**Background**

We build CNC routers for wood shops, about 1,000 a year with three axis drives each. Our customers run two shifts and reverse the gantry hard all day. We need a servo motor with gearbox that runs along the machine's rack and that a service fitter can change on site.

**Goals**

- Thrust at the rack: 480 N continuous and 1,600 N for seconds.
- Speed: at least 70 m/min at continuous thrust.
- Play inside the drive, seen at the rack: at most 0.06 mm.
- Life: 20,000 h at continuous thrust, without regreasing.
- Position still known after a power cut, even if the gantry was pushed meanwhile.
- Motor and gearbox replaceable separately. They part at the standard 750 W servo face: 80 mm square flange, spigot 70 h7 x 3, four holes on a 90 mm circle, shaft 19 h6 x 35 with a 6 mm key.

**Constraints**

- 3,000 drives a year, at a making cost of 320 euros or less.
- Our amplifier gives three phases at 220 V, 4.8 A rated and 16 A for seconds, for 750 W at 3,000 rpm. It also gives 5 V, an RS-485 line and a 3.6 V cell.
- Rack: module 2, 20 degrees, right-handed helix of 19.53 degrees. Its teeth lie 12 to 32 mm behind the mounting face of the gantry wall.
- The 10 mm wall has a 100 mm opening and four M8 threads, 115 mm apart across and 48 mm in height. The rack's pitch line is 23 mm below their centre, give or take 7 mm between frames.
- Without cables, at most 95 mm high and 230 mm out from the wall.
- At most 6.5 kg, since one fitter holds it while setting the mesh.
- Wood dust and air up to 40 °C. The motor body must meet IP65; plugs and gearbox sit under a cover.
- The maker builds small motors and gearboxes. It can't grind gear teeth, and its largest sheet press gives 45 t.

---

**What the rack asks of the motor**

A 20-tooth pinion of module 2 at this helix has a pitch diameter of 40 / cos 19.53° = 42.4 mm, so one turn moves the gantry 133 mm. At 70 m/min it turns at 525 rpm, which allows a ratio of at most 3,000 / 525 = 5.7. The peak of 1,600 N needs 1,600 x 0.0212 = 34 Nm.

750 W at 3,000 rpm is 2.4 Nm. I aim for 7.17 Nm at peak current and assume 96% gear efficiency, so the ratio must be at least 34 / (7.17 x 0.96) = 4.9. I take 5:1. That gives 80 m/min, 2.4 x 5 x 0.96 / 0.0212 = 543 N continuous and about 1,620 N at peak.

**Five to one within 95 mm**

A belt with a 5 mm pitch and an 18-tooth pulley needs 90 teeth on the other, which is 143 mm across. One planetary stage on the motor's own line needs an 82 mm square at most.

A separate coupling would need a second hub as long as the first, 29 mm. The drive stands 204 mm out from the wall, and this would make it 233 mm. Instead the sun gear is one piece with a slit hub that slides over the motor shaft, and a collar clamps it. The collar's screw is reached through a plugged hole in the adapter, so the motor comes off by itself.

**Teeth that the maker can finish**

The sun has 24 teeth, the three planets 36 and the fixed ring 96: 1 + 96/24 = 5, and (24 + 96)/3 is whole, so the planets stand evenly. The module is 0.6. At 0.7 the ring's tooth roots would reach a radius of 34.5 mm, and the M4 threads in its wall begin at 34.

Each sun tooth in mesh takes 7.17 / 3 / 0.0072 = 332 N at peak over a 16 mm face. The contact stress is about 730 MPa, against some 1,500 for case-hardened 16MnCr5. Sun and planets are hobbed and hardened, and only their seats, bores and faces are ground. The ring is 42CrMo4, tempered before it is broached, so no hardening distorts it.

Each gear's teeth are thinned by 0.015 mm. With 0.03 mm in each mesh and 0.01 mm in the planet needles, the play is (0.03 + 0.01) / 18 rad, or 7.6 arcmin. That is 0.047 mm at the rack.

**A pinion that hangs out in front**

At 34 Nm the pinion takes 1,602 N along the rack, 619 N away from it and 568 N along the shaft. Two 6205 bearings side by side in front of the planets would stand 15 mm apart, with the pinion 43 mm ahead. The front one would carry about 4 times the pinion's radial load and last about 5,800 h.

So the carrier is a cage held at both ends, by a 16005 behind the planets and a 6205 in front, 39.5 mm apart. The 6205 then sees 3.7 kN at peak against a static rating of 7.8 kN. At rated thrust it carries 1.26 kN, which gives (14 / 1.26)³ million turns, or about 38,000 h. A shim behind the 16005 takes out end play.

The carrier and output shaft are one piece of tempered 42CrMo4. At the groove under the pinion's rear edge, 19.4 mm across, peak bending is 48.6 Nm / 717 mm³ = 68 MPa. Torsion, notch and fatigue are still to be added. The pinion is pressed on warm over a key and held by a washer and an M6 screw.

**A 750 W motor in an 80 mm frame**

The stator has twelve teeth with one coil each, and the rotor ten magnets. The stack is 32 mm long with a 43 mm bore and an air gap of 0.5 mm. At 2.4 Nm the shear at the bore is 2.4 / (2π x 0.0215² x 0.032) = 26 kPa.

Each coil has 49 turns of 0.75 mm wire. At 4.8 A and 0.74 ohm a phase, the cold copper loses 3 x 4.8² x 0.74 = 51 W. Filled epoxy carries the heat of the coil ends to the housing wall. I estimate a winding temperature of about 130 °C in 40 °C air, against 155 °C for class F. Hot, the copper loses 73 W; a heat balance with iron and gear losses is due.

The field alternates at 250 Hz, so the sheets are electrical steel M400-50A, 0.5 mm thick. A 0.35 mm grade would lose less, but takes 91 sheets in place of 64 and closer dies; the cost aim speaks against it. One stroke cuts about 0.9 m of edge, and at 460 MPa that is 21 t.

**Castings behind, bar in front**

Motor housing, rear shield and encoder cap have lobes, deep hollows and posts. At 3,000 a year, die casting in A380 spares that milling. It asks for draft, from 0.6 degrees on the housing, and 0.5 mm of stock on turned faces.

The adapter and output housing are nearly all turned seats, so they come from 6061 bar and need no dies. In steel they would add about 1.1 kg and bring the drive to 6.6 kg, over the limit.

**Setting the mesh on the gantry**

The mounting plate is 134 x 85 x 10 mm, laser-cut from S235 and then milled. Its upright slots let the M8 screws move 11 mm each way from the middle; the frames need up to 8.8. Four screws at about 15 kN hold 7 kN by friction, against 1.7 kN from the teeth at peak. The 50 mm bore passes the 46.4 mm pinion, and a recess centres the gearbox. The M8 screws reach 8 mm into the wall and end 2 mm short of the pinion's teeth.

**Knowing the position with the power off**

A magnet on the shaft's rear end faces a sensor on a round board. A turn counter runs from the cell while the supply is off. The board's chips aren't drawn. The encoder cable carries seven lines through a gland. The power cable has four cores, and a crimped ring behind its grommet takes a pull. The earth core ends on a bare spot of the rear shield under its own screw.

**Bought parts, assembly and service**

Bearings, seals, circlips, needles, pins, magnets and connectors are bought. The stator is built and wound, shrunk into the heated housing and potted. The front bearing then enters through the stator's bore, followed by the rotor, shield, encoder and cap.

In the gearbox the pinion is pressed on while the carrier's rear end can still stand on an anvil, so no bearing takes the force. Ring, grease and adapter follow, then the motor, the plate and the cables.

**Check against the brief**

- Thrust, speed and 750 W: 543 N, 1,620 N and 80 m/min worked out. The peak has only 1% in hand and rests on the assumed efficiency and motor torque. To be tested; if it falls short, the stack must grow.
- Play: 0.047 of 0.06 mm at middle sizes; single gearboxes will scatter. Tooth tolerances are to be worked out, then tested.
- Life: the output bearing passes by calculation, 38,000 h against 20,000. Teeth, the other bearings, seals and grease are to be worked out and tested.
- Position after a power cut: to be tested, once the board's chips are chosen.
- Separate replacement at the standard face: met, with flange 80, spigot 70 h7 x 3, holes on 90 and shaft 19 h6 x 35 with a 6 mm key.
- Supply and signal lines: matched; current and heat to be tested.
- Rack and wall: met, with teeth from 10 to 34 mm behind the mounting face, over the rack's 12 to 32.
- Size: met, 85 of 95 mm high and 204 of 230 mm out.
- Mass: 5.5 kg estimated, to be weighed.
- IP65 and 40 °C: to be tested. The free plugs and the gearbox are less tight than the motor and rely on the cover.
- Tooth grinding and press: met, with none and 21 of 45 t.
- Cost at 3,000 a year: not shown; parts and work must be costed against the 320 euros. Unground teeth, 0.5 mm sheet and bar-turned gearbox ends serve it.

Three weak spots stay open. The coils are tight: 49 enamelled wires, side by side in rows, take 49 x 0.83² = 34 of the 37 mm² beside each tooth. A winding trial must show that they fit, or the wire must be thinner. A burnt winding means a new housing, because the stator is potted in. A new output seal means pulling the pinion. I have to ask the buyer whether both suit their service.

design.py (build123d, millimetres) builds the pieces and their assembly, and ends with product, the parts list, where each made piece names the folder of its shop programs. Its other words: bodies: what moves as one, the first standing still; joins: how the copies of a body hold; joints: a tree, each at 0 in the pose drawn; couples: gears, screws, belts and cables; cables: drawn only; order: each copy with the way it comes from, and how far; show: about six seconds of the product at work; stands: false if it is held, hung or bolted down; mounted: what a wall, door or bench holds; part_of: the larger machine; yearly: how many are made in a year; spec: the ratings, loads, sizes and flows of such a product; drives: what moves each axis; tolerances: datums, sizes and fits that matter, by piece. Part 1 of 3:

FILE: design.py
"""Servo gear drive of a CNC router: 750 W motor, 5:1 planetary gearbox, slotted plate and helical pinion.

Every piece is drawn with the shaft line along its z. In the product that line is y, 0 at the motor's mounting face,
with the pinion toward +y; a station (..._AT) is a place on that line. A turned outline is a list of
(diameter, z, corner), where a positive corner is a chamfer and a negative one a radius.
"""
from math import acos, atan2, cos, degrees, pi, radians, sin, tan

from build123d import *


LEAD = 0.5  # lead-in of seats and spigots
EDGE = 0.3  # broken edge
FIT = 0.03  # play of a slip fit, taken off the shaft
REGISTER = 0.015  # the middle of h7, taken off a spigot that centres a bearing, a gear or a standard flange
TIGHT = 0.02  # interference of the planet pins and of the pinion
SEAT_FIT = 0.01  # interference of an outer ring; a bearing that is tight on both rings has C3 clearance
RUBBER_PRESS = 0.2  # what a seal or bush is larger than its bore
GLUE = 0.04  # play of a bonded seat
CLEAR = {2: 2.4, 3: 3.4, 4: 4.5, 5: 5.5, 6: 6.6}  # clearance holes
PITCH = {2: 0.4, 3: 0.5, 4: 0.7, 5: 0.8, 6: 1, 8: 1.25}
HEAD = {2: (3.8, 1.5), 3: (5.5, 2.5), 4: (7, 3), 5: (8.5, 4), 6: (10, 5), 8: (13, 6)}  # ISO 4762: head, key

# Bearings, seals and circlips: bore, outside, width
FRONT_BEARING, REAR_BEARING = (20, 42, 12), (15, 35, 11)  # the front one passes through the stator's bore
INPUT_BEARING, CAGE_BEARING, OUTPUT_BEARING = (30, 55, 13), (25, 47, 8), (25, 52, 15)
FRONT_JOURNAL, REAR_JOURNAL, INPUT_JOURNAL, CAGE_JOURNAL, OUTPUT_JOURNAL = (  # ground to k5
    bore + 0.01 for bore, *_ in (FRONT_BEARING, REAR_BEARING, INPUT_BEARING, CAGE_BEARING, OUTPUT_BEARING))
SHIM = (37, 46.9, 0.3)  # lies loose behind the cage bearing; chosen from 0.1 to 0.5 with the adapter tried on, it takes the end play out of the carrier
MOTOR_SEAL, OUTPUT_SEAL = (20, 32, 5), (25, 37, 5)
NEEDLES, THRUST_WASHER = (8, 11, 13), (8.1, 13.9, 0.5)
PLANET_RACE = NEEDLES[1] + 0.01  # G6 on an h5 pin
FRONT_BORE_CLIP, FRONT_SHAFT_CLIP = (37.4, 44.5, 1.75), (19, 24.6, 1.2)
INPUT_BORE_CLIP, INPUT_SHAFT_CLIP = (49, 58, 2), (28.6, 35, 1.5)
CLIP_PLAY, CLIP_MARGIN = 0.1, 3.85  # DIN 472 asks for 3.8 of metal behind the groove
SPRING_WASHER = {3: (3.1, 5.6, 1), 5: (5.1, 8.8, 1.6), 6: (6.1, 9.9, 1.6), 8: (8.1, 12.7, 2)}  # DIN 7980, captive on their screws
CORD, CORD_GROOVE, CORD_LAND = 1, (1.5, 0.78), 0.8  # O-rings; width and depth of their grooves, and the land before them
SPRING_PIN, PIN_SLOT = 2, 2.2  # the pins that clock stator and collar, and the slots that they stand in

# Motor housing: the standard 80 mm servo flange, spigot 70 h7, four holes on 90
FRAME, FRAME_CORNER, FLANGE, FLANGE_ROUND = 80, 6, 10, 0.6
MOTOR_SPIGOT, SPIGOT_HEIGHT, MOTOR_BOLT_CIRCLE, MOTOR_BOLT_HOLE = 70, 3, 90, 6.5
LOBE, LOBE_ROUND, SCALLOP = 26.5, 2, 7  # half a lobe's width, its edge, the hollow between two lobes
HOUSING_LENGTH = 71.5
HOUSING_DRAFT = 0.6
COVER_DRAFT = 2
STOCK = 0.5  # left on the machined faces of the die castings
REAR_INSET = HOUSING_LENGTH * tan(radians(HOUSING_DRAFT))
LOBE_SCREW = (21.5, 36)  # the eight M3 screws stand in two pinwheels
LOBE_THREAD, LOBE_DRILL = 9, 11.5
LOBE_CORE, CORE_PIN = (21, 35), (6.6, 5.2, 24)  # the lobes are cored from the flange's face: mouth, floor, depth
FRONT_BEARING_AT = -3.5  # its outer face
FRONT_CLIP_AT = FRONT_BEARING_AT - FRONT_BEARING[2]
BOSS_END = FRONT_CLIP_AT - FRONT_BORE_CLIP[2] - CLIP_PLAY - CLIP_MARGIN

# Stator and rotor: twelve teeth, ten poles
SLOTS, POLES, SHEET, SHEETS = 12, 10, 0.5, 64
STACK = SHEET * SHEETS  # pressed and gauged to 0.25 either way, with a sheet more or less
STACK_AT = -28  # its front face
STATOR_D, STATOR_BORE, SHRINK = 74, 43, 0.09  # the housing is heated to 180 C to take the stack, and stays tight on it to 140 C
STATOR_NOTCH, STATOR_PIN_AT, STATOR_PIN = (34.4, 9.3), -58.5, 4  # behind a tooth: floor and offset of the notch; the pin's station and length
TOOTH, SHOE_BACK, SLOT_BACK, SLOT_MOUTH = 5.6, 22.6, 33, 2.6
LINER, LINER_LIP, END_PLATE = 0.25, 21.7, 2  # the slot paper runs through the stack and both end plates, and out into the slot's mouth
INSULATOR_D, GUARD_DRAFT, GUARD_IN, GUARD_OUT = 70.6, 0.5, (0.9, 8.6, 4.6), (1, 9, 7.4)  # guards: thickness, width, height
PEG_CIRCLE, PEG_HOLE, PEG = 68.6, 1.8, (1.5, 2.5)  # the play takes up the scatter of mould and die
GATE_FLAT = 34.5  # on the insulator's rim, behind a tooth: it keeps the gate's vestige clear of the housing
WIRE, TURNS, COIL_GAP, LEAD_PROUD = 0.75, 49, 1.4, 0.6  # 0.74 ohm a phase; the winding needle passes in the gap
START_RADIUS, FINISH_RADIUS = 25.9, 31  # where a coil's two ends rise to the wiring board
# All twelve coils are wound the same way round. Each phase runs through these four teeth to the star point:
# the first and third coil from start to finish, the second and fourth from finish to start.
WINDING = {"U": (1, 0, 6, 7), "V": (2, 3, 9, 8), "W": (10, 11, 5, 4)}
BOARD = 1.6
WIRING_D, WIRING_BORE, WIRING_NOTCH, WIRING_HOLE = 67.6, 44, (29.5, 9), 1.1  # it passes inside the shield's spigot
WIRING_AT = STACK_AT - STACK - GUARD_OUT[2] - BOARD
PHASE_OFFSET, PHASE_HOLE = 8, 1.4  # a phase lead's hole lies so many degrees beside the start of its first coil
RESIN_RIM_AT, LEAD_WAY = -66, (31.5, 9)  # the resin stops short of the spigot, and leaves a way for the leads
CORE_D, CORE_BORE, NIB = 36, 22, (1, 0.8)
MAGNET_D, MAGNET_ARC, ROTOR_D = 41.4, 32, 42
BALANCE_RING = (CORE_BORE, 41, 2.5)
CORE_SHOULDER, CORE_END = STACK_AT + BALANCE_RING[2], STACK_AT - STACK - BALANCE_RING[2] - 1
SHAFT_D, SHAFT_END, STUB_D, STUB_END = 19, 35, 8, -85.7  # the standard 19 h6 x 35 shaft of the 750 W class
KEY, MOTOR_KEY, KEY_DEPTH, CORE_KEY_DEPTH = 6, 25, 3.5, 1.5  # DIN 6885
MOTOR_KEY_AT = SHAFT_END - 3 - MOTOR_KEY  # the shaft finds its bore before the key's round nose meets the keyway
SHAFT_THREAD, SHAFT_DRILL = 15, 19

# Rear shield, encoder and cap
SHIELD_AT, SHIELD, SHIELD_WEB, COVER_SPIGOT, CAP_SEAT = -HOUSING_LENGTH, 6, 3, 3.5, 66
POCKET_DEPTH, POCKET_ROUND, POCKET_START = 3.2, 3.5, 16.5
REAR_BEARING_AT, WAVE_ROOM = -66, 1.3
WAVE_WASHER, WAVES = (28, 34.5, 0.4), 3
POST_CIRCLE, POST_D, POST_ANGLES, POST_THREAD, POST_DRILL = 43, 5, (60, 180, 300), 5.5, 7.5
EARTH_RADIUS, EARTH_ANGLE, EARTH_PAD, EARTH_SPOT = 25.2, -33, (11, 7, 2), 8  # on the shield's rear face: length, width and height of the pad, its bare spot
EARTH_WAY, LUG, EARTH_WASHER = (EARTH_RADIUS, 0), 0.8, (3.2, 6, 0.4)  # the bushed hole that the lug comes through
HUB_AT, HUB_D, HUB_LENGTH, HUB_BORE, HUB_SCREW_AT = -81.2, 16, 8, 4.5, 2.4
STUB_FLAT = 3.5  # from the axis: the hub's set screw bears on it
SENSOR_MAGNET = (6, 2.5)
ENCODER_AT, ENCODER_D, ENCODER_FLAT, ENCODER_HOLE = -91.8, 52, 19, 2.2  # its component side
SOCKET, SOCKET_X, SIGNALS, SIGNAL_PITCH = (4.2, 12, 4.25), 16, 7, 1.25  # JST GH
CAP_AT, CAP_FLANGE, CAP_LENGTH, CAP_D, CAP_END = SHIELD_AT - SHIELD, 6.5, 20.5, 72, 2
GLAND_AT, GLAND_THREAD, GLAND_SEAT, GLAND_FACE = -90.8, 10, 12.8, 35.3  # M10 x 1

# Power outlet
OUTLET_AT, OUTLET_SEAT = -59.5, 39
GASKET_SHEET, GASKET, GASKET_HOLE = 1, 0.8, 8  # free, squeezed, its hole
OUTLET_LENGTH, OUTLET_WIDTH, OUTLET_HEIGHT, OUTLET_WALL, OUTLET_FOOT, OUTLET_DRAFT = 21, 26, 13.4, 1.8, 2.5, 1
OUTLET_SCREW, OUTLET_NOTCH = (7.5, 10.5), 2.5
WIRE_HOLE_AT, WIRE_HOLE, BUSH_BORE = -64, 7, 6
GROMMET_D, GROMMET_HEIGHT, OUTLET_STOP = 8, 6.2, 4.4
POWER_CABLE, ENCODER_CABLE = 6.4, 5.8
ANCHOR = (POWER_CABLE, 9, 2.5)  # crimped on the jacket behind the grommet, it takes a pull on the cable
GROMMET_AT, GROMMET_LIP = OUTLET_LENGTH / 2 - OUTLET_WALL - 0.1, 1.2
ANCHOR_AT = GROMMET_AT - GROMMET_LIP - ANCHOR[2]

# Gearbox
BODY_D, ADAPTER_SQUARE, ADAPTER_CORNER_D, ADAPTER_BLOCK, ADAPTER_EDGE = 80, 82, 107, 17.5, 1
RING_AT, OUTPUT_AT, PLATE_AT = 47, 77, 96
RING_LENGTH, OUTPUT_LENGTH = OUTPUT_AT - RING_AT, PLATE_AT - OUTPUT_AT
RING_EDGE = 0.8  # the chamfer at the adapter's seam
PILOT_D, PILOT, PILOT_RECESS, CAGE_ROOM = 62, 3.5, 4, 56
TIE_CIRCLE, TIE_THREAD, NOTCH_WIDTH, NOTCH_DEPTH = 72, 12.5, 9, 4.2
TIE_BORE, TIE_BORE_DEPTH, MOTOR_THREAD, MOTOR_DRILL = 7.5, 12, 11, 14
PLUG_AT, PLUG_UP, PLUG_HOLE, PLUG_D, PLUG_HEAD = 15, 15, 14, 20, 2.5
MODULE, SUN_TEETH, PLANET_TEETH, PLANETS, FACE, BACKLASH = 0.6, 24, 36, 3, 16, 0.015  # the backlash comes off the teeth of each gear
SUN_ROOT = 0.2  # the radius that the hob leaves
RING_TEETH = SUN_TEETH + 2 * PLANET_TEETH
RATIO = 1 + RING_TEETH / SUN_TEETH
ORBIT = MODULE * (SUN_TEETH + PLANET_TEETH) / 2
GEARS_AT, INPUT_BEARING_AT, CAGE_BEARING_AT, OUTPUT_BEARING_AT = 55, 24.5, 41.5, 77.5
INPUT_SHOULDER, SHIM_AT = INPUT_BEARING_AT + INPUT_BEARING[2], CAGE_BEARING_AT - SHIM[2]
SLEEVE_AT, SLEEVE_D, SLEEVE_SLIT, SLIT_END, SUN_DRILL, SUN_FLOOR, HUB_KEYWAY = 6, 28, PIN_SLOT, 20.5, 18, 38, 2.8
SUN_KEYWAY, KEYWAY_FUNNEL = KEY + 0.05, (9.3, 8)  # a D10 sliding fit; radius and size of the countersink at its mouth
COLLAR_PIN = 14  # its length: it reaches into the sleeve's slit
COLLAR_AT, COLLAR_D, COLLAR_WIDTH, COLLAR_SLIT, COLLAR_SCREW, COLLAR_SEAT, COLLAR_BORE = 9, 50, 12, 2, 17.6, 7.5, 9
BALANCE_HOLE, BALANCE_ANGLES = 5.5, (75, 114, 153)  # in the collar, against its slit and counterbore and the keyways
CAGE_AT, CAGE_END, CAGE_D, CAGE_BORE = 50.2, 76.7, 54, 17
WINDOW_WIDTH, WINDOW_ROUND, WINDOW_FLOOR, WINDOW_PLAY = 27.4, 3.2, 4, 0.1
WINDOW_HEIGHT = FACE + 2 * (THRUST_WASHER[2] + WINDOW_PLAY)
PIN_D, PIN_HOLE, PIN_LENGTH, PIN_NOSE, PIN_AT = NEEDLES[0], NEEDLES[0] - TIGHT, 25, 0.7, 50.4  # pressed home on the floor of their holes
PIN_DRILL, PIN_VENT = 7.8, 4
# Output face of the 80 mm gearbox class: spigot 60 h7 x 3, four M6 on 70, shaft 20 x 36
OUTPUT_SPIGOT, OUTPUT_BOLT_CIRCLE, OUTPUT_THREAD, OUTPUT_DRILL = 60, 70, 12, 15
PINION_AT, OUTPUT_D, OUTPUT_SHAFT, OUTPUT_KEY, END_THREAD, END_DRILL = 103, 20, 36, 28, 17, 21
OUTPUT_END = PINION_AT + OUTPUT_SHAFT
PINION_MODULE, PINION_TEETH, HELIX, PINION_BACKLASH = 2, 20, -19.528, 0.08  # left-handed, for the stock right-handed rack of module 2
PINION_HUB_D, PINION_HUB, PINION_FACE, END_WASHER = 34, 13, 24, (6.6, 28, 4)
PINION_LENGTH = PINION_HUB + PINION_FACE
PINION_D = PINION_MODULE * PINION_TEETH / cos(radians(HELIX))

# Plate
PLATE_WIDTH, PLATE_HEIGHT, PLATE, PLATE_EDGE = 134, 85, 10, 0.5
PLATE_BORE, PLATE_RECESS = 50, SPIGOT_HEIGHT + 0.5  # the bore passes the pinion; only the recess takes the gearbox's spigot
SLOT_COLUMNS, SLOT_ROWS, SLOT_LENGTH, SLOT_WIDTH, MESH_SETTING = 115, 48, 30, 9.5, 1.5
PLATE_WASHER, PLATE_SCREW = (8.4, 18, 2), 22  # the screws reach 8 into the gantry's wall, and end 2 short of the pinion's teeth
AXIS_HEIGHT = PLATE_HEIGHT / 2

# Labels, plugs and cable tie
LABEL, RATING_LABEL, RATING_AT = 0.1, (30, 38.5), -40
GEAR_LABEL, GEAR_LABEL_AT = (44, 16), 55  # degrees, length
CONTACT_PITCH, CONTACT_D, CONTACT_LENGTH = 4.14, 1.8, 12.5  # Mini-Universal Mate-N-Lok
ENCODER_PLUG = Plane((94.5, -36, AXIS_HEIGHT + 54), (0.67, 0.47, -0.584), (0.36, 0.48, 0.8))
POWER_PLUG = Plane((85.5, -13, AXIS_HEIGHT + 62.5), (0.79, 0.27, -0.55), (0.39, 0.46, 0.79))
HOOD_LENGTH, ENCODER_PLUG_LENGTH, SHELL_LENGTH, POWER_PLUG_LENGTH, SLEEVE_LENGTH = 38, 14, 15, 11, 9
POWER_FAN, FERRULE = 10, (4.6, 5.2, 5)  # the cores fan out from the ferrule of the screen
CABLE_TIE = Plane((71, -28.5, AXIS_HEIGHT + 23.5), (0.99, 0.15, -0.07), (-0.1, 0.88, 0.46))
TIE_SPAN, TIE_ROOM, TIE_STRAP, TIE_HEAD = 6.2, POWER_CABLE, (0.9, 3), (2.6, 4.2)  # it is drawn tight round the two loops, side by side; thickness and width of its strap


def polar(radius, angle):
    return radius * cos(radians(angle)), radius * sin(radians(angle))


def circle_of(diameter, count, start=0):
    return [polar(diameter / 2, start + k * 360 / count) for k in range(count)]


def pinwheel(x, y):
    return [(x, y), (-y, x), (-x, -y), (y, -x)]


def datum(station, outline):
    """An outline given in stations, measured from a piece's own face."""
    return [(d, z - station, *corner) for d, z, *corner in outline]


def cord_groove(spigot, shoulder, way):
    """The groove for an O-ring on a spigot that points that way from its shoulder."""
    return spigot - 2 * CORD_GROOVE[1], spigot, *sorted(shoulder + way * z for z in (CORD_LAND, CORD_LAND + CORD_GROOVE[0]))


MOTOR_BOLTS, OUTPUT_BOLTS = circle_of(MOTOR_BOLT_CIRCLE, 4, 45), circle_of(OUTPUT_BOLT_CIRCLE, 4, 45)
TIE_BOLTS, PINS = circle_of(TIE_CIRCLE, 4), circle_of(2 * ORBIT, PLANETS)
CAP_SCREWS, SHIELD_SCREWS = pinwheel(*LOBE_SCREW), pinwheel(-LOBE_SCREW[0], LOBE_SCREW[1])
POSTS, EARTH = [polar(POST_CIRCLE / 2, a) for a in POST_ANGLES], polar(EARTH_RADIUS, EARTH_ANGLE)
OUTLET_SCREWS = [(i * OUTLET_SCREW[0], j * OUTLET_SCREW[1]) for i, j in ((1, 1), (-1, 1), (-1, -1), (1, -1))]
PLATE_SLOTS = [(i * SLOT_COLUMNS / 2, j * SLOT_ROWS / 2) for i, j in ((1, 1), (-1, 1), (-1, -1), (1, -1))]
BALANCE_HOLES = [polar((SLEEVE_D + COLLAR_D) / 4, a) for a in BALANCE_ANGLES]
TOOTH_ANGLES = [(k + 0.5) * 360 / SLOTS for k in range(SLOTS)]
COIL_ENDS = [polar(radius, a) for a in TOOTH_ANGLES for radius in (START_RADIUS, FINISH_RADIUS)]
PHASE_ANGLES = [a - PHASE_OFFSET if a < 180 else a - 360 + PHASE_OFFSET for a in (TOOTH_ANGLES[teeth[0]] for teeth in WINDING.values())]
PEGS = circle_of(PEG_CIRCLE, 4, 45)

# Turned and cored outlines. A groove is (diameter at its floor, diameter at its mouth, from, to).
HOUSING_ROOM = [(0, -73), (73.5, -73), (70.3, FRONT_BEARING_AT, -1.5), (51.6, FRONT_BEARING_AT, -1.5), (50, BOSS_END, -1.5), (41.2, BOSS_END),
                (39.6, FRONT_BEARING_AT - STOCK, -0.8), (27.4, FRONT_BEARING_AT - STOCK), (27, -1.5), (30.4, -1.5), (31.2, 4), (0, 4)]
HOUSING_RELIEF = [(39.4, 4), (40.4, 0, -1), (62.6, 0, -1), (63.6, 4)]
HOUSING_FRONT = [(MOTOR_SEAL[1], SPIGOT_HEIGHT, LEAD), (MOTOR_SEAL[1], SPIGOT_HEIGHT - MOTOR_SEAL[2]), (29, SPIGOT_HEIGHT - MOTOR_SEAL[2]), (29, FRONT_BEARING_AT - 1)]
STATOR_SEAT = [(STATOR_D, -HOUSING_LENGTH, LEAD), (STATOR_D, STACK_AT), (70.4, STACK_AT)]
FRONT_SEAT = [(FRONT_BEARING[1] - SEAT_FIT, BOSS_END, LEAD), (FRONT_BEARING[1] - SEAT_FIT, FRONT_BEARING_AT), (37, FRONT_BEARING_AT), (37, FRONT_BEARING_AT + 0.5), (27, FRONT_BEARING_AT + 0.5)]
HOUSING_GROOVES = [(FRONT_BORE_CLIP[1], FRONT_BEARING[1], FRONT_CLIP_AT - FRONT_BORE_CLIP[2] - CLIP_PLAY, FRONT_CLIP_AT), (STATOR_D + 0.5, STATOR_D, STACK_AT - 1.6, STACK_AT)]

REAR_SEAT_TOP, REAR_SEAT_FLOOR = REAR_BEARING_AT - SHIELD_AT, REAR_BEARING_AT - SHIELD_AT - REAR_BEARING[2] - WAVE_ROOM
SHIELD_HUB = [(0, REAR_SEAT_TOP), (41, REAR_SEAT_TOP), (41.8, -SHIELD_WEB), (41, -SHIELD), (40.6, -9, -1), (0, -9)]
SHIELD_FRONT_ROOM = [(40.95, 6), (41.8, -SHIELD_WEB, -1), (69, -SHIELD_WEB, -1), (70.2, 6)]
SHIELD_REAR_ROOM = [(40.4, -10.5), (41, -SHIELD, -0.8), (59.8, -SHIELD, -0.8), (60.6, -10.5)]
REAR_SEAT = [(REAR_BEARING[1], REAR_SEAT_TOP, LEAD), (REAR_BEARING[1], REAR_SEAT_FLOOR), (16, REAR_SEAT_FLOOR), (16, -10)]
SHIELD_GROOVES = [cord_groove(STATOR_D, 0, 1), cord_groove(CAP_SEAT, -SHIELD, -1)]
POST_TOP = ENCODER_AT - SHIELD_AT

CAP_CUP = [(0, -CAP_FLANGE + 1), (CAP_D + 2.6, -CAP_FLANGE + 1), (CAP_D + 2.6, -CAP_FLANGE), (CAP_D + 0.6, -CAP_FLANGE, -0.8), (CAP_D, -CAP_LENGTH, -0.8), (0, -CAP_LENGTH)]
CAP_ROOM = [(0, 1), (65.4, 1), (63.8, CAP_END - CAP_LENGTH, -1), (0, CAP_END - CAP_LENGTH)]
CAP_BORE = [(CAP_SEAT, 0, LEAD), (CAP_SEAT, -COVER_SPIGOT - 0.5), (64, -COVER_SPIGOT - 0.5)]

SHAFT_FRONT = [(SHAFT_D, SHAFT_END, 1), (SHAFT_D, SPIGOT_HEIGHT + 2), (FRONT_JOURNAL, SPIGOT_HEIGHT + 0.5), (FRONT_JOURNAL, FRONT_CLIP_AT), (26, FRONT_CLIP_AT, EDGE)]
SHAFT_REAR = [(STUB_D - FIT, STUB_END, LEAD), (STUB_D - FIT, HUB_AT + 0.5), (REAR_JOURNAL, HUB_AT + 0.5, LEAD), (REAR_JOURNAL, REAR_BEARING_AT), (18.6, REAR_BEARING_AT, EDGE),
              (18.6, CORE_END), (CORE_BORE - GLUE, CORE_END, LEAD), (CORE_BORE - GLUE, CORE_SHOULDER), (26, CORE_SHOULDER, EDGE)]
SHAFT_GROOVES = [(FRONT_SHAFT_CLIP[0], FRONT_BEARING[0], FRONT_BEARING_AT, FRONT_BEARING_AT + FRONT_SHAFT_CLIP[2] + CLIP_PLAY), (19.4, FRONT_BEARING[0], FRONT_CLIP_AT, FRONT_CLIP_AT + 1.3),
                 (14.4, REAR_BEARING[0], REAR_BEARING_AT - 1.3, REAR_BEARING_AT)]
SHAFT_KEYWAYS = [(SHAFT_D / 2 - KEY_DEPTH, MOTOR_KEY_AT, MOTOR_KEY_AT + MOTOR_KEY), (CORE_BORE / 2 - CORE_KEY_DEPTH, CORE_END - KEY, STACK_AT + KEY / 2)]  # floor, from, to

ADAPTER_FRONT = [(PILOT_D - REGISTER, RING_AT + PILOT, LEAD), (PILOT_D - REGISTER, RING_AT), (BODY_D, RING_AT, EDGE), (BODY_D, ADAPTER_BLOCK), (ADAPTER_CORNER_D, ADAPTER_BLOCK)]
ADAPTER_INPUT = [(MOTOR_SPIGOT, 0, LEAD), (MOTOR_SPIGOT, SPIGOT_HEIGHT + 1), (56, SPIGOT_HEIGHT + 1, LEAD), (56, 20), (INPUT_BEARING[1] - SEAT_FIT, 21), (INPUT_BEARING[1] - SEAT_FIT, INPUT_SHOULDER),
                 (49, INPUT_SHOULDER), (49, INPUT_SHOULDER + 0.7), (40, INPUT_SHOULDER + 0.7)]
CAGE_SHOULDER = CAGE_BEARING_AT + CAGE_BEARING[2]
CAGE_SEAT = [(CAGE_ROOM, RING_AT + PILOT, EDGE), (CAGE_ROOM, CAGE_SHOULDER), (CAGE_BEARING[1], CAGE_SHOULDER, LEAD), (CAGE_BEARING[1], SHIM_AT), (40, SHIM_AT)]
ADAPTER_CORD, OUTPUT_CORD = cord_groove(PILOT_D, RING_AT, 1), cord_groove(PILOT_D, 0, -1)
ADAPTER_GROOVE = (INPUT_BORE_CLIP[1], INPUT_BEARING[1], INPUT_BEARING_AT - INPUT_BORE_CLIP[2] - 0.15, INPUT_BEARING_AT)

RING_BORE = MODULE * (RING_TEETH - 2)
RING_RECESS = [(PILOT_D, 0, LEAD), (PILOT_D, PILOT_RECESS), (RING_BORE, PILOT_RECESS)]

OUTPUT_SHOULDER, OUTPUT_NOSE = OUTPUT_BEARING_AT + OUTPUT_BEARING[2], PLATE_AT + SPIGOT_HEIGHT
OUTPUT_REAR = datum(OUTPUT_AT, [(PILOT_D - REGISTER, OUTPUT_AT - PILOT, LEAD), (PILOT_D - REGISTER, OUTPUT_AT), (BODY_D, OUTPUT_AT, EDGE)])
OUTPUT_FRONT = datum(OUTPUT_AT, [(OUTPUT_SPIGOT - REGISTER, OUTPUT_NOSE, LEAD), (OUTPUT_SPIGOT - REGISTER, PLATE_AT), (BODY_D, PLATE_AT, EDGE)])
OUTPUT_SEAT = datum(OUTPUT_AT, [(CAGE_ROOM, OUTPUT_AT - PILOT, EDGE), (CAGE_ROOM, OUTPUT_BEARING_AT), (OUTPUT_BEARING[1] - SEAT_FIT, OUTPUT_BEARING_AT, LEAD), (OUTPUT_BEARING[1] - SEAT_FIT, OUTPUT_SHOULDER),
                                (45, OUTPUT_SHOULDER), (45, OUTPUT_SHOULDER + 0.5), (32, OUTPUT_SHOULDER + 0.5)])
OUTPUT_SEAL_SEAT = datum(OUTPUT_AT, [(OUTPUT_SEAL[1], OUTPUT_NOSE, LEAD), (OUTPUT_SEAL[1], OUTPUT_NOSE - OUTPUT_SEAL[2]), (32, OUTPUT_NOSE - OUTPUT_SEAL[2])])

SUN_TIP, SUN_NECK, SUN_END = MODULE * (SUN_TEETH + 2), 12.4, GEARS_AT + FACE + 0.5
SUN_TEETH_AT, SUN_BACK = GEARS_AT - 0.5, INPUT_SHOULDER + 3
SUN_HUB = [(SLEEVE_D - FIT, SLEEVE_AT, LEAD), (SLEEVE_D - FIT, COLLAR_AT + COLLAR_WIDTH), (INPUT_JOURNAL, COLLAR_AT + COLLAR_WIDTH, EDGE), (INPUT_JOURNAL, INPUT_SHOULDER), (34, INPUT_SHOULDER)]
SUN_GEAR = [(SUN_TIP, SUN_END, EDGE), (SUN_TIP, SUN_TEETH_AT), (SUN_NECK, SUN_TEETH_AT), (SUN_NECK, SUN_BACK), (24.5, SUN_BACK), (34, INPUT_SHOULDER + 0.5)]  # the cone clears the hob
SUN_BORE = [(SHAFT_D + 0.02, SLEEVE_AT, LEAD), (SHAFT_D + 0.02, SHAFT_END + 1)]
SUN_GROOVES = [(INPUT_SHAFT_CLIP[0], INPUT_BEARING[0], INPUT_BEARING_AT - INPUT_SHAFT_CLIP[2] - CLIP_PLAY, INPUT_BEARING_AT), (29.4, INPUT_BEARING[0], INPUT_SHOULDER - 1.6, INPUT_SHOULDER)]
CHIP_ROOM = (25.2, SHAFT_D, SHAFT_END + 0.2, SHAFT_END + 2.2)

CAGE_FLOOR, PIN_FLOOR = SUN_END + 1, PIN_AT + PIN_LENGTH
CARRIER_REAR = datum(CAGE_AT, [(CAGE_JOURNAL, CAGE_BEARING_AT, LEAD), (CAGE_JOURNAL, CAGE_SHOULDER), (27.4, CAGE_SHOULDER), (27.4, CAGE_AT), (CAGE_D, CAGE_AT, LEAD)])
CARRIER_FRONT = datum(CAGE_AT, [(OUTPUT_D + TIGHT, OUTPUT_END, 1), (OUTPUT_D + TIGHT, PINION_AT), (OUTPUT_JOURNAL, PINION_AT, LEAD), (OUTPUT_JOURNAL, OUTPUT_BEARING_AT),
                                (31, OUTPUT_BEARING_AT), (31, CAGE_END), (CAGE_D, CAGE_END, LEAD)])
CARRIER_BORE = datum(CAGE_AT, [(CAGE_BORE, CAGE_BEARING_AT, LEAD), (CAGE_BORE, CAGE_FLOOR)])
PIN_SEAT = datum(CAGE_AT, [(PIN_HOLE, CAGE_AT, EDGE), (PIN_HOLE, PIN_FLOOR - 0.5), (PIN_DRILL, PIN_FLOOR - 0.5), (PIN_DRILL, PIN_FLOOR), (PIN_VENT, PIN_FLOOR), (PIN_VENT, CAGE_END)])
CARRIER_GROOVES = [(d, mouth, z0 - CAGE_AT, z1 - CAGE_AT) for d, mouth, z0, z1 in ((24.4, CAGE_BEARING[0], CAGE_SHOULDER - 1.3, CAGE_SHOULDER),
                   (24.4, OUTPUT_BEARING[0], OUTPUT_BEARING_AT, OUTPUT_BEARING_AT + 1.3), (19.4, OUTPUT_D, PINION_AT, PINION_AT + 1.3))]
WINDOW_MIDDLE, OUTPUT_KEY_MIDDLE = GEARS_AT + FACE / 2 - CAGE_AT, PINION_AT + OUTPUT_SHAFT / 2 - CAGE_AT

PLANET_TIP, PINION_TIP = MODULE * (PLANET_TEETH + 2), PINION_D + 2 * PINION_MODULE
PINION_OUTSIDE = [(PINION_HUB_D, 0, LEAD), (PINION_HUB_D, PINION_HUB), (PINION_TIP, PINION_HUB, 1)]


# Sketches

def half_section(outline):
    """The face in XZ that a turned outline encloses."""
    with BuildSketch(Plane.XZ) as section:
        Polygon(*[(d / 2, z) for d, z, *_ in outline], align=None)
        for d, z, corner in (p for p in outline if len(p) == 3 and p[2]):
            vertex = section.vertices().sort_by_distance((d / 2, z, 0))[0]
            chamfer(vertex, corner) if corner > 0 else fillet(vertex, -corner)
    return section.sketch


def bore_section(outline):
    """What a bore takes away, from its mouth, the first point, inward."""
    (d, z, *corner), last = outline[0], outline[-1]
    way = 1 if last[1] > z else -1
    mouth = [(d + 2 * corner[0], z), (d, z + way * corner[0])] if corner else [(d, z)]
    return half_section([(0, z), *mouth, *outline[1:], (0, last[1])])


def ring_section(inside, outside, z0, z1, corner=0):
    return half_section([(inside, z0, corner), (outside, z0, corner), (outside, z1, corner), (inside, z1, corner)])


def hole_section(d, depth, thread=0, length=0, z=0, way=-1):
    """A drilled hole with its 140 degree point; a thread is drawn at its major diameter."""
    mouth = [(thread, 0), (thread, length), (d, length)] if thread else [(d, 0)]
    return half_section([(p, z + way * q) for p, q in [(0, 0), *mouth, (d, depth), (0, depth + d / 2 * tan(radians(20)))]])


def tapped(thread, length, depth, z=0, way=-1):
    """A blind tapped hole, as a tool to place."""
    with BuildPart() as hole:
        revolve(hole_section(thread - PITCH[thread], depth, thread, length, z, way), Axis.Z)
    return hole.part


def lobed(inset, z):
    """The motor's outline: a square with its corners scooped out for the flange screws."""
    side, lobe = FRAME / 2 - inset, LOBE - inset
    with BuildSketch(Plane.XY.offset(z)) as outline:
        Rectangle(2 * side, 2 * lobe)
        Rectangle(2 * lobe, 2 * side)
        fillet([v for v in outline.vertices() if abs(abs(v.X) - abs(v.Y)) < 0.01], SCALLOP + inset)
        fillet([v for v in outline.vertices() if abs(max(abs(v.X), abs(v.Y)) - side) < 0.01], LOBE_ROUND + REAR_INSET - inset)
    return outline.sketch


def squared(inset, z):
    with BuildSketch(Plane.XY.offset(z)) as outline:
        RectangleRounded(FRAME - 2 * inset, FRAME - 2 * inset, FRAME_CORNER - inset)
    return outline.sketch


def drafted(outline, z0, z1, draft, inset=0):
    """Two sections of an outline that narrows toward -z."""
    return [outline(inset - z * tan(radians(draft)), z) for z in (z0, z1)]


def flank(module, teeth, inner, outer, thinning, helix=0, steps=4):
    """(radius, half the tooth's angle) along a 20 degree involute."""
    pitch, pressure = module * teeth / cos(radians(helix)) / 2, atan2(tan(radians(20)), cos(radians(helix)))
    base, involute = pitch * cos(pressure), lambda a: tan(a) - a
    start = max(base, inner)
    radii = [start + (outer - start) * (k / steps) ** 1.5 for k in range(steps + 1)]
    return [(r, degrees(pi / 2 / teeth - thinning / 2 / pitch + involute(pressure) - involute(acos(base / r)))) for r in radii]


def tooth_gap(module, teeth, thinning, z, helix=0, turn=0, root_round=0):
    """One gap of an outside gear at height z; with turn 0 a tooth stands on +x."""
    pitch, middle = module * teeth / cos(radians(helix)) / 2, turn + 180 / teeth
    root = pitch - 1.25 * module
    side = [(r, 180 / teeth - a) for r, a in flank(module, teeth, root, pitch + 1.1 * module, thinning, helix)]
    with BuildSketch(Plane.XY.offset(z)) as gap:
        with BuildLine():
            for way in (-1, 1):
                Spline(*[polar(r, middle + way * a) for r, a in side])
                if side[0][0] > root + 0.01:
                    Line(polar(root, middle + way * side[0][1]), polar(side[0][0], middle + way * side[0][1]))
            for r, a in ((root, side[0][1]), side[-1]):
                ThreePointArc(*[polar(r, middle + way * a) for way in (-1, 0, 1)])
        make_face()
        if root_round:
            fillet(gap.vertices().sort_by_distance((0, 0, 0))[:2], root_round)
    return gap.sketch


def ring_flank(steps=4):
    """(radius, half the gap's angle) from within the ring's bore out to the root of its teeth."""
    pitch = MODULE * RING_TEETH / 2
    return flank(MODULE, RING_TEETH, pitch - 1.1 * MODULE, pitch + 1.25 * MODULE, -BACKLASH, steps=steps)


def ring_gap():
    """One gap of the ring; a tooth stands on +x."""
    side, middle = ring_flank(), 180 / RING_TEETH
    with BuildSketch() as gap:
        with BuildLine():
            for way in (-1, 1):
                Spline(*[polar(r, middle + way * a) for r, a in side])
            for r, a in (side[0], side[-1]):
                ThreePointArc(*[polar(r, middle + way * a) for way in (-1, 0, 1)])
        make_face()
    return gap.sketch


def slot_corners(inset):
    """Half a stator slot that lies on +x, from the shoe to the yoke, drawn in by inset."""
    half = 180 / SLOTS
    turned = lambda x, y: (x * cos(radians(half)) + y * sin(radians(half)), x * sin(radians(half)) - y * cos(radians(half)))
    return [turned(SHOE_BACK + inset, TOOTH / 2 + inset), turned(SLOT_BACK - inset, TOOTH / 2 + inset), ((SLOT_BACK - inset) / cos(radians(half)), 0)]


def both_sides(half):
    return half + [(x, -y) for x, y in half[::-1] if abs(y) > 1e-6]


def stator_slot(inset=0, start=STATOR_BORE / 2 - 1):
    """A whole slot with its mouth, as the punch has it, or drawn in by inset."""
    half, mouth = radians(180 / SLOTS), SLOT_MOUTH / 2 - inset
    lip = (SHOE_BACK + inset - mouth * sin(half)) / cos(half)
    return both_sides([(start, mouth), (lip, mouth), *slot_corners(inset)])


def stator_notch():
    floor, middle = STATOR_NOTCH
    return [(x, middle + side * PIN_SLOT / 2) for x, side in ((floor, -1), (STATOR_D / 2, -1), (STATOR_D / 2, 1), (floor, 1))]


def coil_section(x, build):
    """The coil's outline across its tooth at x, wound to that build."""
    with BuildSketch(Plane.YZ.offset(x)) as section:
        RectangleRounded(TOOTH + 2 * (LINER + build), STACK + 2 * (END_PLATE + build), build + 0.02)
    return section.sketch


def rotor_outline():
    with BuildSketch() as outline:
        Circle(CORE_D / 2)
        with PolarLocations(CORE_D / 2, POLES, 180 / POLES):
            Rectangle(2 * NIB[1], NIB[0])
    return outline.sketch


def rotor_hole():
    with BuildSketch() as hole:
        Circle(CORE_BORE / 2)
        with Locations((CORE_BORE / 2, 0)):
            Rectangle(2 * (CORE_KEY_DEPTH - 0.2), KEY - 0.1, mode=Mode.SUBTRACT)
    return hole.sketch


def outlet_section(inset, z, notched=True, corner=0.6):
    with BuildSketch(Plane.XY.offset(z)) as section:
        RectangleRounded(OUTLET_LENGTH - 2 * inset, OUTLET_WIDTH - 2 * inset, 1)
        if notched:
            with Locations(*[(x + 5 * x / abs(x), y + 5 * y / abs(y)) for x, y in OUTLET_SCREWS]):
                RectangleRounded(10 + 2 * (OUTLET_NOTCH + inset), 10 + 2 * (OUTLET_NOTCH + inset), OUTLET_NOTCH + inset, mode=Mode.SUBTRACT)
            fillet(section.vertices().filter_by(lambda v: max(abs(v.X) / (OUTLET_LENGTH / 2 - inset), abs(v.Y) / (OUTLET_WIDTH / 2 - inset)) > 0.999), corner)
    return section.sketch


def box_section(width, depth, z, corner=0.6):
    with BuildSketch(Plane.XY.offset(z)) as section:
        RectangleRounded(width, depth, corner)
    return section.sketch


# Motor

def lobe_cores():
    mouth, floor, depth = CORE_PIN
    with BuildPart() as cores:
        with Locations(*[(x, y, -depth) for side in (-1, 1) for x, y in pinwheel(side * LOBE_CORE[0], LOBE_CORE[1])]):
            Cone(floor / 2, mouth / 2, depth + 1, align=(Align.CENTER, Align.CENTER, Align.MIN))
    return cores.part


def housing_casting(stock=0):
    """The housing as the die leaves it, with stock on the faces that are turned."""
    with BuildPart() as casting:
        loft(drafted(squared, stock, -FLANGE, HOUSING_DRAFT), ruled=True)
        fillet(casting.faces().sort_by(Axis.Z)[0].edges(), FLANGE_ROUND)
        loft(drafted(lobed, 1 - FLANGE, -HOUSING_LENGTH - stock, HOUSING_DRAFT), ruled=True)
        if stock:
            spigot = [(MOTOR_SPIGOT + 4, 0), (MOTOR_SPIGOT + 4, stock), (MOTOR_SPIGOT + 3 * stock, stock, -0.8), (MOTOR_SPIGOT + 2 * stock, SPIGOT_HEIGHT + stock)]
        else:
            spigot = [(MOTOR_SPIGOT - REGISTER, 0), (MOTOR_SPIGOT - REGISTER, SPIGOT_HEIGHT, LEAD)]
        revolve(half_section([(0, 0), *spigot, (0, SPIGOT_HEIGHT + stock)]), Axis.Z)
        revolve(half_section(HOUSING_ROOM), Axis.Z, mode=Mode.SUBTRACT)
        revolve(half_section(HOUSING_RELIEF), Axis.Z, mode=Mode.SUBTRACT)
        add(lobe_cores(), mode=Mode.SUBTRACT)
    return casting.part


def make_motor_housing():
    lobe_hole = tapped(3, LOBE_THREAD, LOBE_DRILL, -HOUSING_LENGTH, 1)
    with BuildPart() as housing:
        add(housing_casting())
        for outline in (HOUSING_FRONT, STATOR_SEAT, FRONT_SEAT):
            revolve(bore_section(outline), Axis.Z, mode=Mode.SUBTRACT)
        for floor, mouth, z0, z1 in HOUSING_GROOVES:
            revolve(ring_section(mouth - 1, floor, z0, z1), Axis.Z, mode=Mode.SUBTRACT)
        with Locations(*MOTOR_BOLTS):
            Hole(MOTOR_BOLT_HOLE / 2, FLANGE + 1)
        with Locations(*CAP_SCREWS, *SHIELD_SCREWS):
            add(lobe_hole, mode=Mode.SUBTRACT)
        seat = Plane((OUTLET_SEAT, 0, OUTLET_AT), (0, 0, 1), (1, 0, 0))
        with BuildSketch(seat):  # a flat for the outlet's gasket, open to the rear
            with Locations((-5, 0)):
                RectangleRounded(OUTLET_LENGTH + 12, OUTLET_WIDTH + 2, 3.2)
        extrude(amount=2, mode=Mode.SUBTRACT)
        with BuildSketch(seat):
            with Locations((WIRE_HOLE_AT - OUTLET_AT, 0)):
                Circle(WIRE_HOLE / 2)
            with Locations(*OUTLET_SCREWS):
                Circle(1)
            with Locations((STATOR_PIN_AT - OUTLET_AT, -STATOR_NOTCH[1])):
                Circle(SPRING_PIN / 2)
        extrude(amount=-5, mode=Mode.SUBTRACT)
    return housing.part


def shield_casting(stock=0):
    """The rear shield as the die leaves it, with stock on the faces that are turned."""
    front, rear = COVER_SPIGOT + stock, -SHIELD - COVER_SPIGOT - stock
    with BuildPart() as casting:
        loft(drafted(lobed, stock, -SHIELD - stock, COVER_DRAFT, REAR_INSET - 0.1), ruled=True)
        if stock:
            spigots = [(STATOR_D + 1, front), (STATOR_D + 1.4, 0), (CAP_SEAT + 1.4, -SHIELD), (CAP_SEAT + 1, rear)]
        else:
            spigots = [(STATOR_D - REGISTER, front, LEAD), (STATOR_D - REGISTER, -1), (CAP_SEAT - FIT, -1), (CAP_SEAT - FIT, rear, LEAD)]
        revolve(half_section([(50, front), *spigots, (50, rear)]), Axis.Z)
        revolve(half_section(SHIELD_HUB), Axis.Z)
        revolve(half_section(SHIELD_FRONT_ROOM), Axis.Z, mode=Mode.SUBTRACT)
        revolve(half_section(SHIELD_REAR_ROOM), Axis.Z, mode=Mode.SUBTRACT)
        grow = tan(radians(1.5))
        with Locations(*[(x, y, POST_TOP - stock) for x, y in POSTS]):
            height = -SHIELD + 1 - POST_TOP + stock
            Cone(POST_D / 2 - stock * grow, POST_D / 2 + (height - stock) * grow, height, align=(Align.CENTER, Align.CENTER, Align.MIN))
        length, width, height = EARTH_PAD
        pad = [box_section(length, width + 2 * (z + SHIELD + height) * grow, z) for z in (-SHIELD - height - STOCK, 1 - SHIELD)]
        loft([Pos(*EARTH) * Rot(0, 0, EARTH_ANGLE) * section for section in pad], ruled=True)
    return casting.part

def make_rear_shield():
    post_hole = tapped(2, POST_THREAD, POST_DRILL, POST_TOP, 1)
    with BuildPart() as shield:
        add(shield_casting())
        revolve(bore_section(REAR_SEAT), Axis.Z, mode=Mode.SUBTRACT)
        for floor, mouth, z0, z1 in SHIELD_GROOVES:
            revolve(ring_section(floor, mouth + 1, z0, z1), Axis.Z, mode=Mode.SUBTRACT)
        with BuildSketch(Plane.XY.offset(-SHIELD)):  # pockets for the heads of the shield's screws
            with PolarLocations(0, 4):
                with Locations((-POCKET_START - 10, LOBE_SCREW[1] - POCKET_ROUND + 10)):
                    RectangleRounded(20, 20, POCKET_ROUND)
        extrude(amount=POCKET_DEPTH, mode=Mode.SUBTRACT)
        with Locations(*CAP_SCREWS, *SHIELD_SCREWS):
            Hole(CLEAR[3] / 2)
        with Locations(*POSTS):
            add(post_hole, mode=Mode.SUBTRACT)
        with Locations((*EARTH, -SHIELD - EARTH_PAD[2])):
            Cylinder(EARTH_SPOT / 2, 2, align=(Align.CENTER, Align.CENTER, Align.MAX), mode=Mode.SUBTRACT)
            Hole(3 / 2)
        with Locations(EARTH_WAY):
            Hole(WIRE_HOLE / 2)
    return shield.part


def cap_casting(stock=0):
    """The encoder cap as the die leaves it, with stock on its joint face."""
    with BuildPart() as casting:
        loft(drafted(lobed, stock, -CAP_FLANGE, COVER_DRAFT, REAR_INSET - 0.1), ruled=True)
        fillet(casting.faces().sort_by(Axis.Z)[0].edges(), 0.5)
        revolve(half_section(CAP_CUP), Axis.Z)
        revolve(half_section(CAP_ROOM), Axis.Z, mode=Mode.SUBTRACT)
    return casting.part


def make_encoder_cap():
    with BuildPart() as cap:
        add(cap_casting())
        revolve(bore_section(CAP_BORE), Axis.Z, mode=Mode.SUBTRACT)
        with Locations(*CAP_SCREWS):
            Hole(CLEAR[3] / 2)
        seat = Plane((GLAND_FACE, 0, GLAND_AT - CAP_AT), z_dir=(1, 0, 0))
        with BuildSketch(seat):
            Circle(GLAND_SEAT / 2)
        extrude(amount=3, mode=Mode.SUBTRACT)
        with BuildSketch(seat):
            Circle(GLAND_THREAD / 2)
        extrude(amount=-7, mode=Mode.SUBTRACT)
    return cap.part


def make_stator_lamination():  # electrical steel M400-50A, bought coated with insulating bonding varnish
    with BuildPart() as lamination:
        with BuildSketch():
            Circle((STATOR_D + SHRINK) / 2)
            Circle(STATOR_BORE / 2, mode=Mode.SUBTRACT)
            with PolarLocations(0, SLOTS):
                Polygon(*stator_slot(), align=None, mode=Mode.SUBTRACT)
            Polygon(*stator_notch(), align=None, mode=Mode.SUBTRACT)
            with Locations(*PEGS):
                Circle(PEG_HOLE / 2, mode=Mode.SUBTRACT)
        extrude(amount=SHEET)
    return lamination.part


def make_slot_liner():
    """Lines a whole slot that lies on +x; z = 0 is the middle of the stack."""
    with BuildPart() as liner:
        with BuildSketch():
            Polygon(*stator_slot(0, LINER_LIP), align=None)
            Polygon(*stator_slot(LINER), align=None, mode=Mode.SUBTRACT)
        extrude(amount=STACK / 2 + END_PLATE, both=True)
    return liner.part


def coil_guards():
    """The two walls that keep a coil's end on a tooth that lies on +x."""
    lean = tan(radians(GUARD_DRAFT))
    with BuildPart() as guards:
        for x, (thickness, width, height) in ((SHOE_BACK - GUARD_IN[0] / 2, GUARD_IN), (SLOT_BACK + GUARD_OUT[0] / 2, GUARD_OUT)):
            loft([Pos(x, 0) * box_section(thickness - 2 * (z - END_PLATE) * lean, width - 2 * (z - END_PLATE) * lean, z, 0.3) for z in (END_PLATE, height)], ruled=True)
    return guards.part


def make_insulator():
    """Covers one end of the stack, which z = 0 lies on, and is pegged to it; a tooth lies on +x."""
    guards = coil_guards()
    with BuildPart() as insulator:
        with BuildSketch():
            Circle(INSULATOR_D / 2)
            Circle(STATOR_BORE / 2, mode=Mode.SUBTRACT)
            with PolarLocations(0, SLOTS, -TOOTH_ANGLES[0]):
                Polygon(*stator_slot(), align=None, mode=Mode.SUBTRACT)
            with Locations((GATE_FLAT, 0)):
                Rectangle(INSULATOR_D, INSULATOR_D, align=(Align.MIN, Align.CENTER), mode=Mode.SUBTRACT)
        extrude(amount=END_PLATE)
        with PolarLocations(0, SLOTS):
            add(guards)
        with Locations(Rot(0, 0, -TOOTH_ANGLES[0])), Locations(*PEGS):
            Cylinder(PEG[0] / 2, PEG[1], align=(Align.CENTER, Align.CENTER, Align.MAX))
        chamfer(insulator.edges().group_by(Axis.Z)[0], EDGE)
    return insulator.part


def coil_body():
    """A coil with the tooth that it is wound on, and both its ends led up to the wiring board."""
    build = lambda x: x * tan(pi / SLOTS) - COIL_GAP / 2 - TOOTH / 2 - LINER
    with BuildPart() as body:
        loft([coil_section(x, build(x)) for x in (SHOE_BACK + LINER, SLOT_BACK - LINER)], ruled=True)
        with BuildSketch(Plane.XY.offset(-STACK / 2 - END_PLATE - 1)):
            with Locations((START_RADIUS, 0), (FINISH_RADIUS, 0)):
                Circle(WIRE / 2)
        extrude(amount=END_PLATE + 1 - GUARD_OUT[2] - BOARD - LEAD_PROUD)
    return body.part


def make_coil():
    """Wound clockwise, seen from the bore, round a tooth that lies on +x; the inner end is its start."""
    with BuildPart() as coil:
        add(coil_body())
        extrude(coil_section(SHOE_BACK, 0), SLOT_BACK - SHOE_BACK, mode=Mode.SUBTRACT)
    return coil.part


def make_stator_resin():  # what runs round the gates' vestiges at the insulators' flats is left out
    """Cast in the housing round a mandrel. It shuts the slots, parts the phases and leads the heat of the coil ends to the wall."""
    front, rear, top, board = STACK_AT + END_PLATE, STACK_AT - STACK - END_PLATE, STACK_AT - STACK, WIRING_AT + BOARD
    coil, guards = coil_body(), coil_guards()
    with BuildPart() as resin:
        revolve(half_section([(STATOR_BORE, FRONT_BEARING_AT + 1), (STATOR_D, FRONT_BEARING_AT + 1), (STATOR_D, STACK_AT), (INSULATOR_D, STACK_AT), (INSULATOR_D, front), (STATOR_BORE, front)]), Axis.Z)
        revolve(half_section(HOUSING_ROOM), Axis.Z, mode=Mode.INTERSECT)
        with BuildSketch(Plane.XY.offset(rear)):
            with PolarLocations(0, SLOTS):
                Polygon(*stator_slot(LINER), align=None)
            Circle(STATOR_BORE / 2, mode=Mode.SUBTRACT)
        extrude(amount=front - rear)
        revolve(half_section([(STATOR_BORE, rear), (INSULATOR_D, rear), (INSULATOR_D, top), (STATOR_D, top), (STATOR_D, RESIN_RIM_AT), (INSULATOR_D, RESIN_RIM_AT),
                              (WIRING_D + 1.4, board), (STATOR_BORE, board)]), Axis.Z)
        with Locations((0, 0, STACK_AT - STACK / 2)), PolarLocations(0, SLOTS, TOOTH_ANGLES[0]):
            add(coil, mode=Mode.SUBTRACT)
        with Locations(Pos(0, 0, STACK_AT), Pos(0, 0, top) * Rot(180, 0, 0)), PolarLocations(0, SLOTS, TOOTH_ANGLES[0]):
            add(guards, mode=Mode.SUBTRACT)
        with Locations((LEAD_WAY[0], 0, top)):
            Box(10, LEAD_WAY[1], 10, align=(Align.MIN, Align.CENTER, Align.MAX), mode=Mode.SUBTRACT)
    return resin.part


def make_wiring_board():
    with BuildPart() as board:
        with BuildSketch():
            Circle(WIRING_D / 2)
            Circle(WIRING_BORE / 2, mode=Mode.SUBTRACT)
            with Locations((WIRING_NOTCH[0] + 5, 0)):
                RectangleRounded(10, WIRING_NOTCH[1], 1, mode=Mode.SUBTRACT)
            with Locations(*COIL_ENDS):
                Circle(WIRING_HOLE / 2, mode=Mode.SUBTRACT)
            with Locations(*[polar(START_RADIUS, a) for a in PHASE_ANGLES]):
                Circle(PHASE_HOLE / 2, mode=Mode.SUBTRACT)
        extrude(amount=BOARD)
    return board.part


def make_motor_shaft():
    with BuildPart() as shaft:
        revolve(half_section([(0, SHAFT_END), *SHAFT_FRONT, *SHAFT_REAR[::-1], (0, STUB_END)]), Axis.Z)
        for floor, mouth, z0, z1 in SHAFT_GROOVES:
            revolve(ring_section(floor, mouth + 0.1, z0, z1), Axis.Z, mode=Mode.SUBTRACT)
        revolve(hole_section(5 - PITCH[5], SHAFT_DRILL, 5, SHAFT_THREAD, SHAFT_END), Axis.Z, mode=Mode.SUBTRACT)
        for floor, z0, z1 in SHAFT_KEYWAYS:
            with BuildSketch(Plane.YZ.offset(floor)):
                with Locations((0, (z0 + z1) / 2)):
                    SlotOverall(z1 - z0, KEY, rotation=90)
            extrude(amount=KEY, mode=Mode.SUBTRACT)
        with Locations((STUB_FLAT, 0, HUB_AT)):
            Box(STUB_D, STUB_D, HUB_LENGTH, align=(Align.MIN, Align.CENTER, Align.MAX), mode=Mode.SUBTRACT)
    return shaft.part


def make_rotor_lamination():  # electrical steel M400-50A, bought coated with insulating bonding varnish
    with BuildPart() as lamination:
        extrude(rotor_outline(), SHEET)
        extrude(rotor_hole(), SHEET, mode=Mode.SUBTRACT)
    return lamination.part


def make_balance_ring():
    """Closes the rotor's stack at each end, and is drilled to balance it."""
    with BuildPart() as ring:
        revolve(ring_section(*BALANCE_RING[:2], 0, BALANCE_RING[2], EDGE), Axis.Z)
    return ring.part


def make_magnet():
    with BuildPart() as magnet:
        revolve(ring_section(CORE_D + GLUE, MAGNET_D, 0, STACK), Axis.Z, MAGNET_ARC)
    return magnet.part


def make_magnet_hub():
    with BuildPart() as hub:
        revolve(half_section([(0, 0), (HUB_D, 0, EDGE), (HUB_D, -HUB_LENGTH, EDGE), (0, -HUB_LENGTH)]), Axis.Z)
        revolve(bore_section([(STUB_D, 0, EDGE), (STUB_D, -HUB_BORE)]), Axis.Z, mode=Mode.SUBTRACT)
        revolve(bore_section([(SENSOR_MAGNET[0] + GLUE, -HUB_LENGTH, EDGE), (SENSOR_MAGNET[0] + GLUE, SENSOR_MAGNET[1] - HUB_LENGTH)]), Axis.Z, mode=Mode.SUBTRACT)
        with BuildSketch(Plane.YZ):
            with Locations((0, -HUB_SCREW_AT)):
                Circle(3 / 2)
        extrude(amount=HUB_D, mode=Mode.SUBTRACT)
    return hub.part


def make_encoder_board():
    with BuildPart() as board:
        with BuildSketch():
            Circle(ENCODER_D / 2)
            with Locations((ENCODER_FLAT + 10, 0)):
                Rectangle(20, ENCODER_D, mode=Mode.SUBTRACT)
            with Locations(*POSTS):
                Circle(ENCODER_HOLE / 2, mode=Mode.SUBTRACT)
        extrude(amount=BOARD)
    return board.part


def outlet_room():
    lean, top = tan(radians(OUTLET_DRAFT)), OUTLET_HEIGHT - OUTLET_WALL
    with BuildPart() as room:
        loft([outlet_section(OUTLET_WALL + z * lean, z, corner=0.45) for z in (0, top)], ruled=True)
        fillet(room.faces().sort_by(Axis.Z)[-1].edges(), 0.4)
    return room.part


def make_power_outlet():
    """x runs along the motor, z away from it."""
    lean = tan(radians(OUTLET_DRAFT))
    with BuildPart() as outlet:
        loft([outlet_section(z * lean, z) for z in (0, OUTLET_HEIGHT)], ruled=True)
        fillet(outlet.faces().sort_by(Axis.Z)[-1].edges(), 0.5)
        loft([outlet_section(z * lean, z, False) for z in (0, OUTLET_FOOT)], ruled=True)
        add(outlet_room(), mode=Mode.SUBTRACT)
        with Locations(*OUTLET_SCREWS):  # the screws clamp through four stops, which set the gasket's squeeze
            Cylinder(OUTLET_STOP / 2, GASKET, align=(Align.CENTER, Align.CENTER, Align.MAX))
            Hole(CLEAR[2] / 2, OUTLET_FOOT + 0.1)
        with BuildSketch(Plane.YZ):
            with Locations((0, GROMMET_HEIGHT)):
                Circle(GROMMET_D / 2)
        extrude(amount=OUTLET_LENGTH, mode=Mode.SUBTRACT)
    return outlet.part


def make_outlet_gasket():
    with BuildPart() as gasket:
        extrude(outlet_section(0, 0), GASKET_SHEET)
        with Locations((WIRE_HOLE_AT - OUTLET_AT, 0)):
            Hole(GASKET_HOLE / 2)
    return gasket.part


# Gearbox

def make_adapter():
    bolt_hole = tapped(5, MOTOR_THREAD, MOTOR_DRILL, 0, 1)
    with BuildPart() as adapter:
        revolve(half_section([(0, RING_AT + PILOT), *ADAPTER_FRONT, (ADAPTER_CORNER_D, 0), (0, 0)]), Axis.Z)
        Box(ADAPTER_SQUARE, ADAPTER_SQUARE, 4 * RING_AT, mode=Mode.INTERSECT)
        chamfer(adapter.faces().sort_by(Axis.Z)[0].edges(), ADAPTER_EDGE)
        revolve(bore_section(ADAPTER_INPUT), Axis.Z, mode=Mode.SUBTRACT)
        revolve(bore_section([*CAGE_SEAT, (CAGE_SEAT[-1][0], INPUT_SHOULDER)]), Axis.Z, mode=Mode.SUBTRACT)
        revolve(ring_section(ADAPTER_GROOVE[1] - 1, ADAPTER_GROOVE[0], *ADAPTER_GROOVE[2:]), Axis.Z, mode=Mode.SUBTRACT)
        revolve(ring_section(*ADAPTER_CORD), Axis.Z, mode=Mode.SUBTRACT)
        with Locations(*MOTOR_BOLTS):
            add(bolt_hole, mode=Mode.SUBTRACT)
        with Locations(*TIE_BOLTS):
            Hole(TIE_BORE / 2, TIE_BORE_DEPTH)
            Hole(CLEAR[4] / 2)
        with BuildSketch(Plane.YZ):  # the way to the collar's screw
            with Locations((-PLUG_UP, PLUG_AT)):
                Circle(PLUG_HOLE / 2)
        extrude(amount=ADAPTER_SQUARE, mode=Mode.SUBTRACT)
    return adapter.part


def make_ring_gear():
    with BuildPart() as ring:
        revolve(half_section([(0, 0), (BODY_D, 0, RING_EDGE), (BODY_D, RING_LENGTH, EDGE), (0, RING_LENGTH)]), Axis.Z)
        revolve(bore_section(RING_RECESS), Axis.Z, mode=Mode.SUBTRACT)
        revolve(bore_section([(d, RING_LENGTH - z, *corner) for d, z, *corner in RING_RECESS]), Axis.Z, mode=Mode.SUBTRACT)
        Hole(RING_BORE / 2)
        gap = extrude(ring_gap(), RING_LENGTH, (0, 0, 1), mode=Mode.PRIVATE)
        with PolarLocations(0, RING_TEETH):
            add(gap, mode=Mode.SUBTRACT)
        with Locations(*TIE_BOLTS):
            Hole((4 - PITCH[4]) / 2)
        with Locations(*[(x, y, z) for x, y in TIE_BOLTS for z in (0, RING_LENGTH)]):
            Hole(4 / 2, TIE_THREAD)
    return ring.part


def make_output_housing():
    bolt_hole = tapped(6, OUTPUT_THREAD, OUTPUT_DRILL, OUTPUT_LENGTH)
    with BuildPart() as housing:
        revolve(half_section([(0, -PILOT), *OUTPUT_REAR, *OUTPUT_FRONT[::-1], (0, OUTPUT_NOSE - OUTPUT_AT)]), Axis.Z)
        revolve(bore_section([*OUTPUT_SEAT, (OUTPUT_SEAT[-1][0], OUTPUT_LENGTH)]), Axis.Z, mode=Mode.SUBTRACT)
        revolve(bore_section(OUTPUT_SEAL_SEAT), Axis.Z, mode=Mode.SUBTRACT)
        revolve(ring_section(*OUTPUT_CORD), Axis.Z, mode=Mode.SUBTRACT)
        with BuildSketch(Plane.XY.offset(OUTPUT_LENGTH)):  # the screw heads lie in notches that open to the rim
            with PolarLocations(TIE_CIRCLE / 2 + 5, 4):
                SlotCenterToCenter(10, NOTCH_WIDTH)
        extrude(amount=-NOTCH_DEPTH, mode=Mode.SUBTRACT)
        with Locations(*TIE_BOLTS):
            Hole(CLEAR[4] / 2)
        with Locations(*OUTPUT_BOLTS):
            add(bolt_hole, mode=Mode.SUBTRACT)
    return housing.part
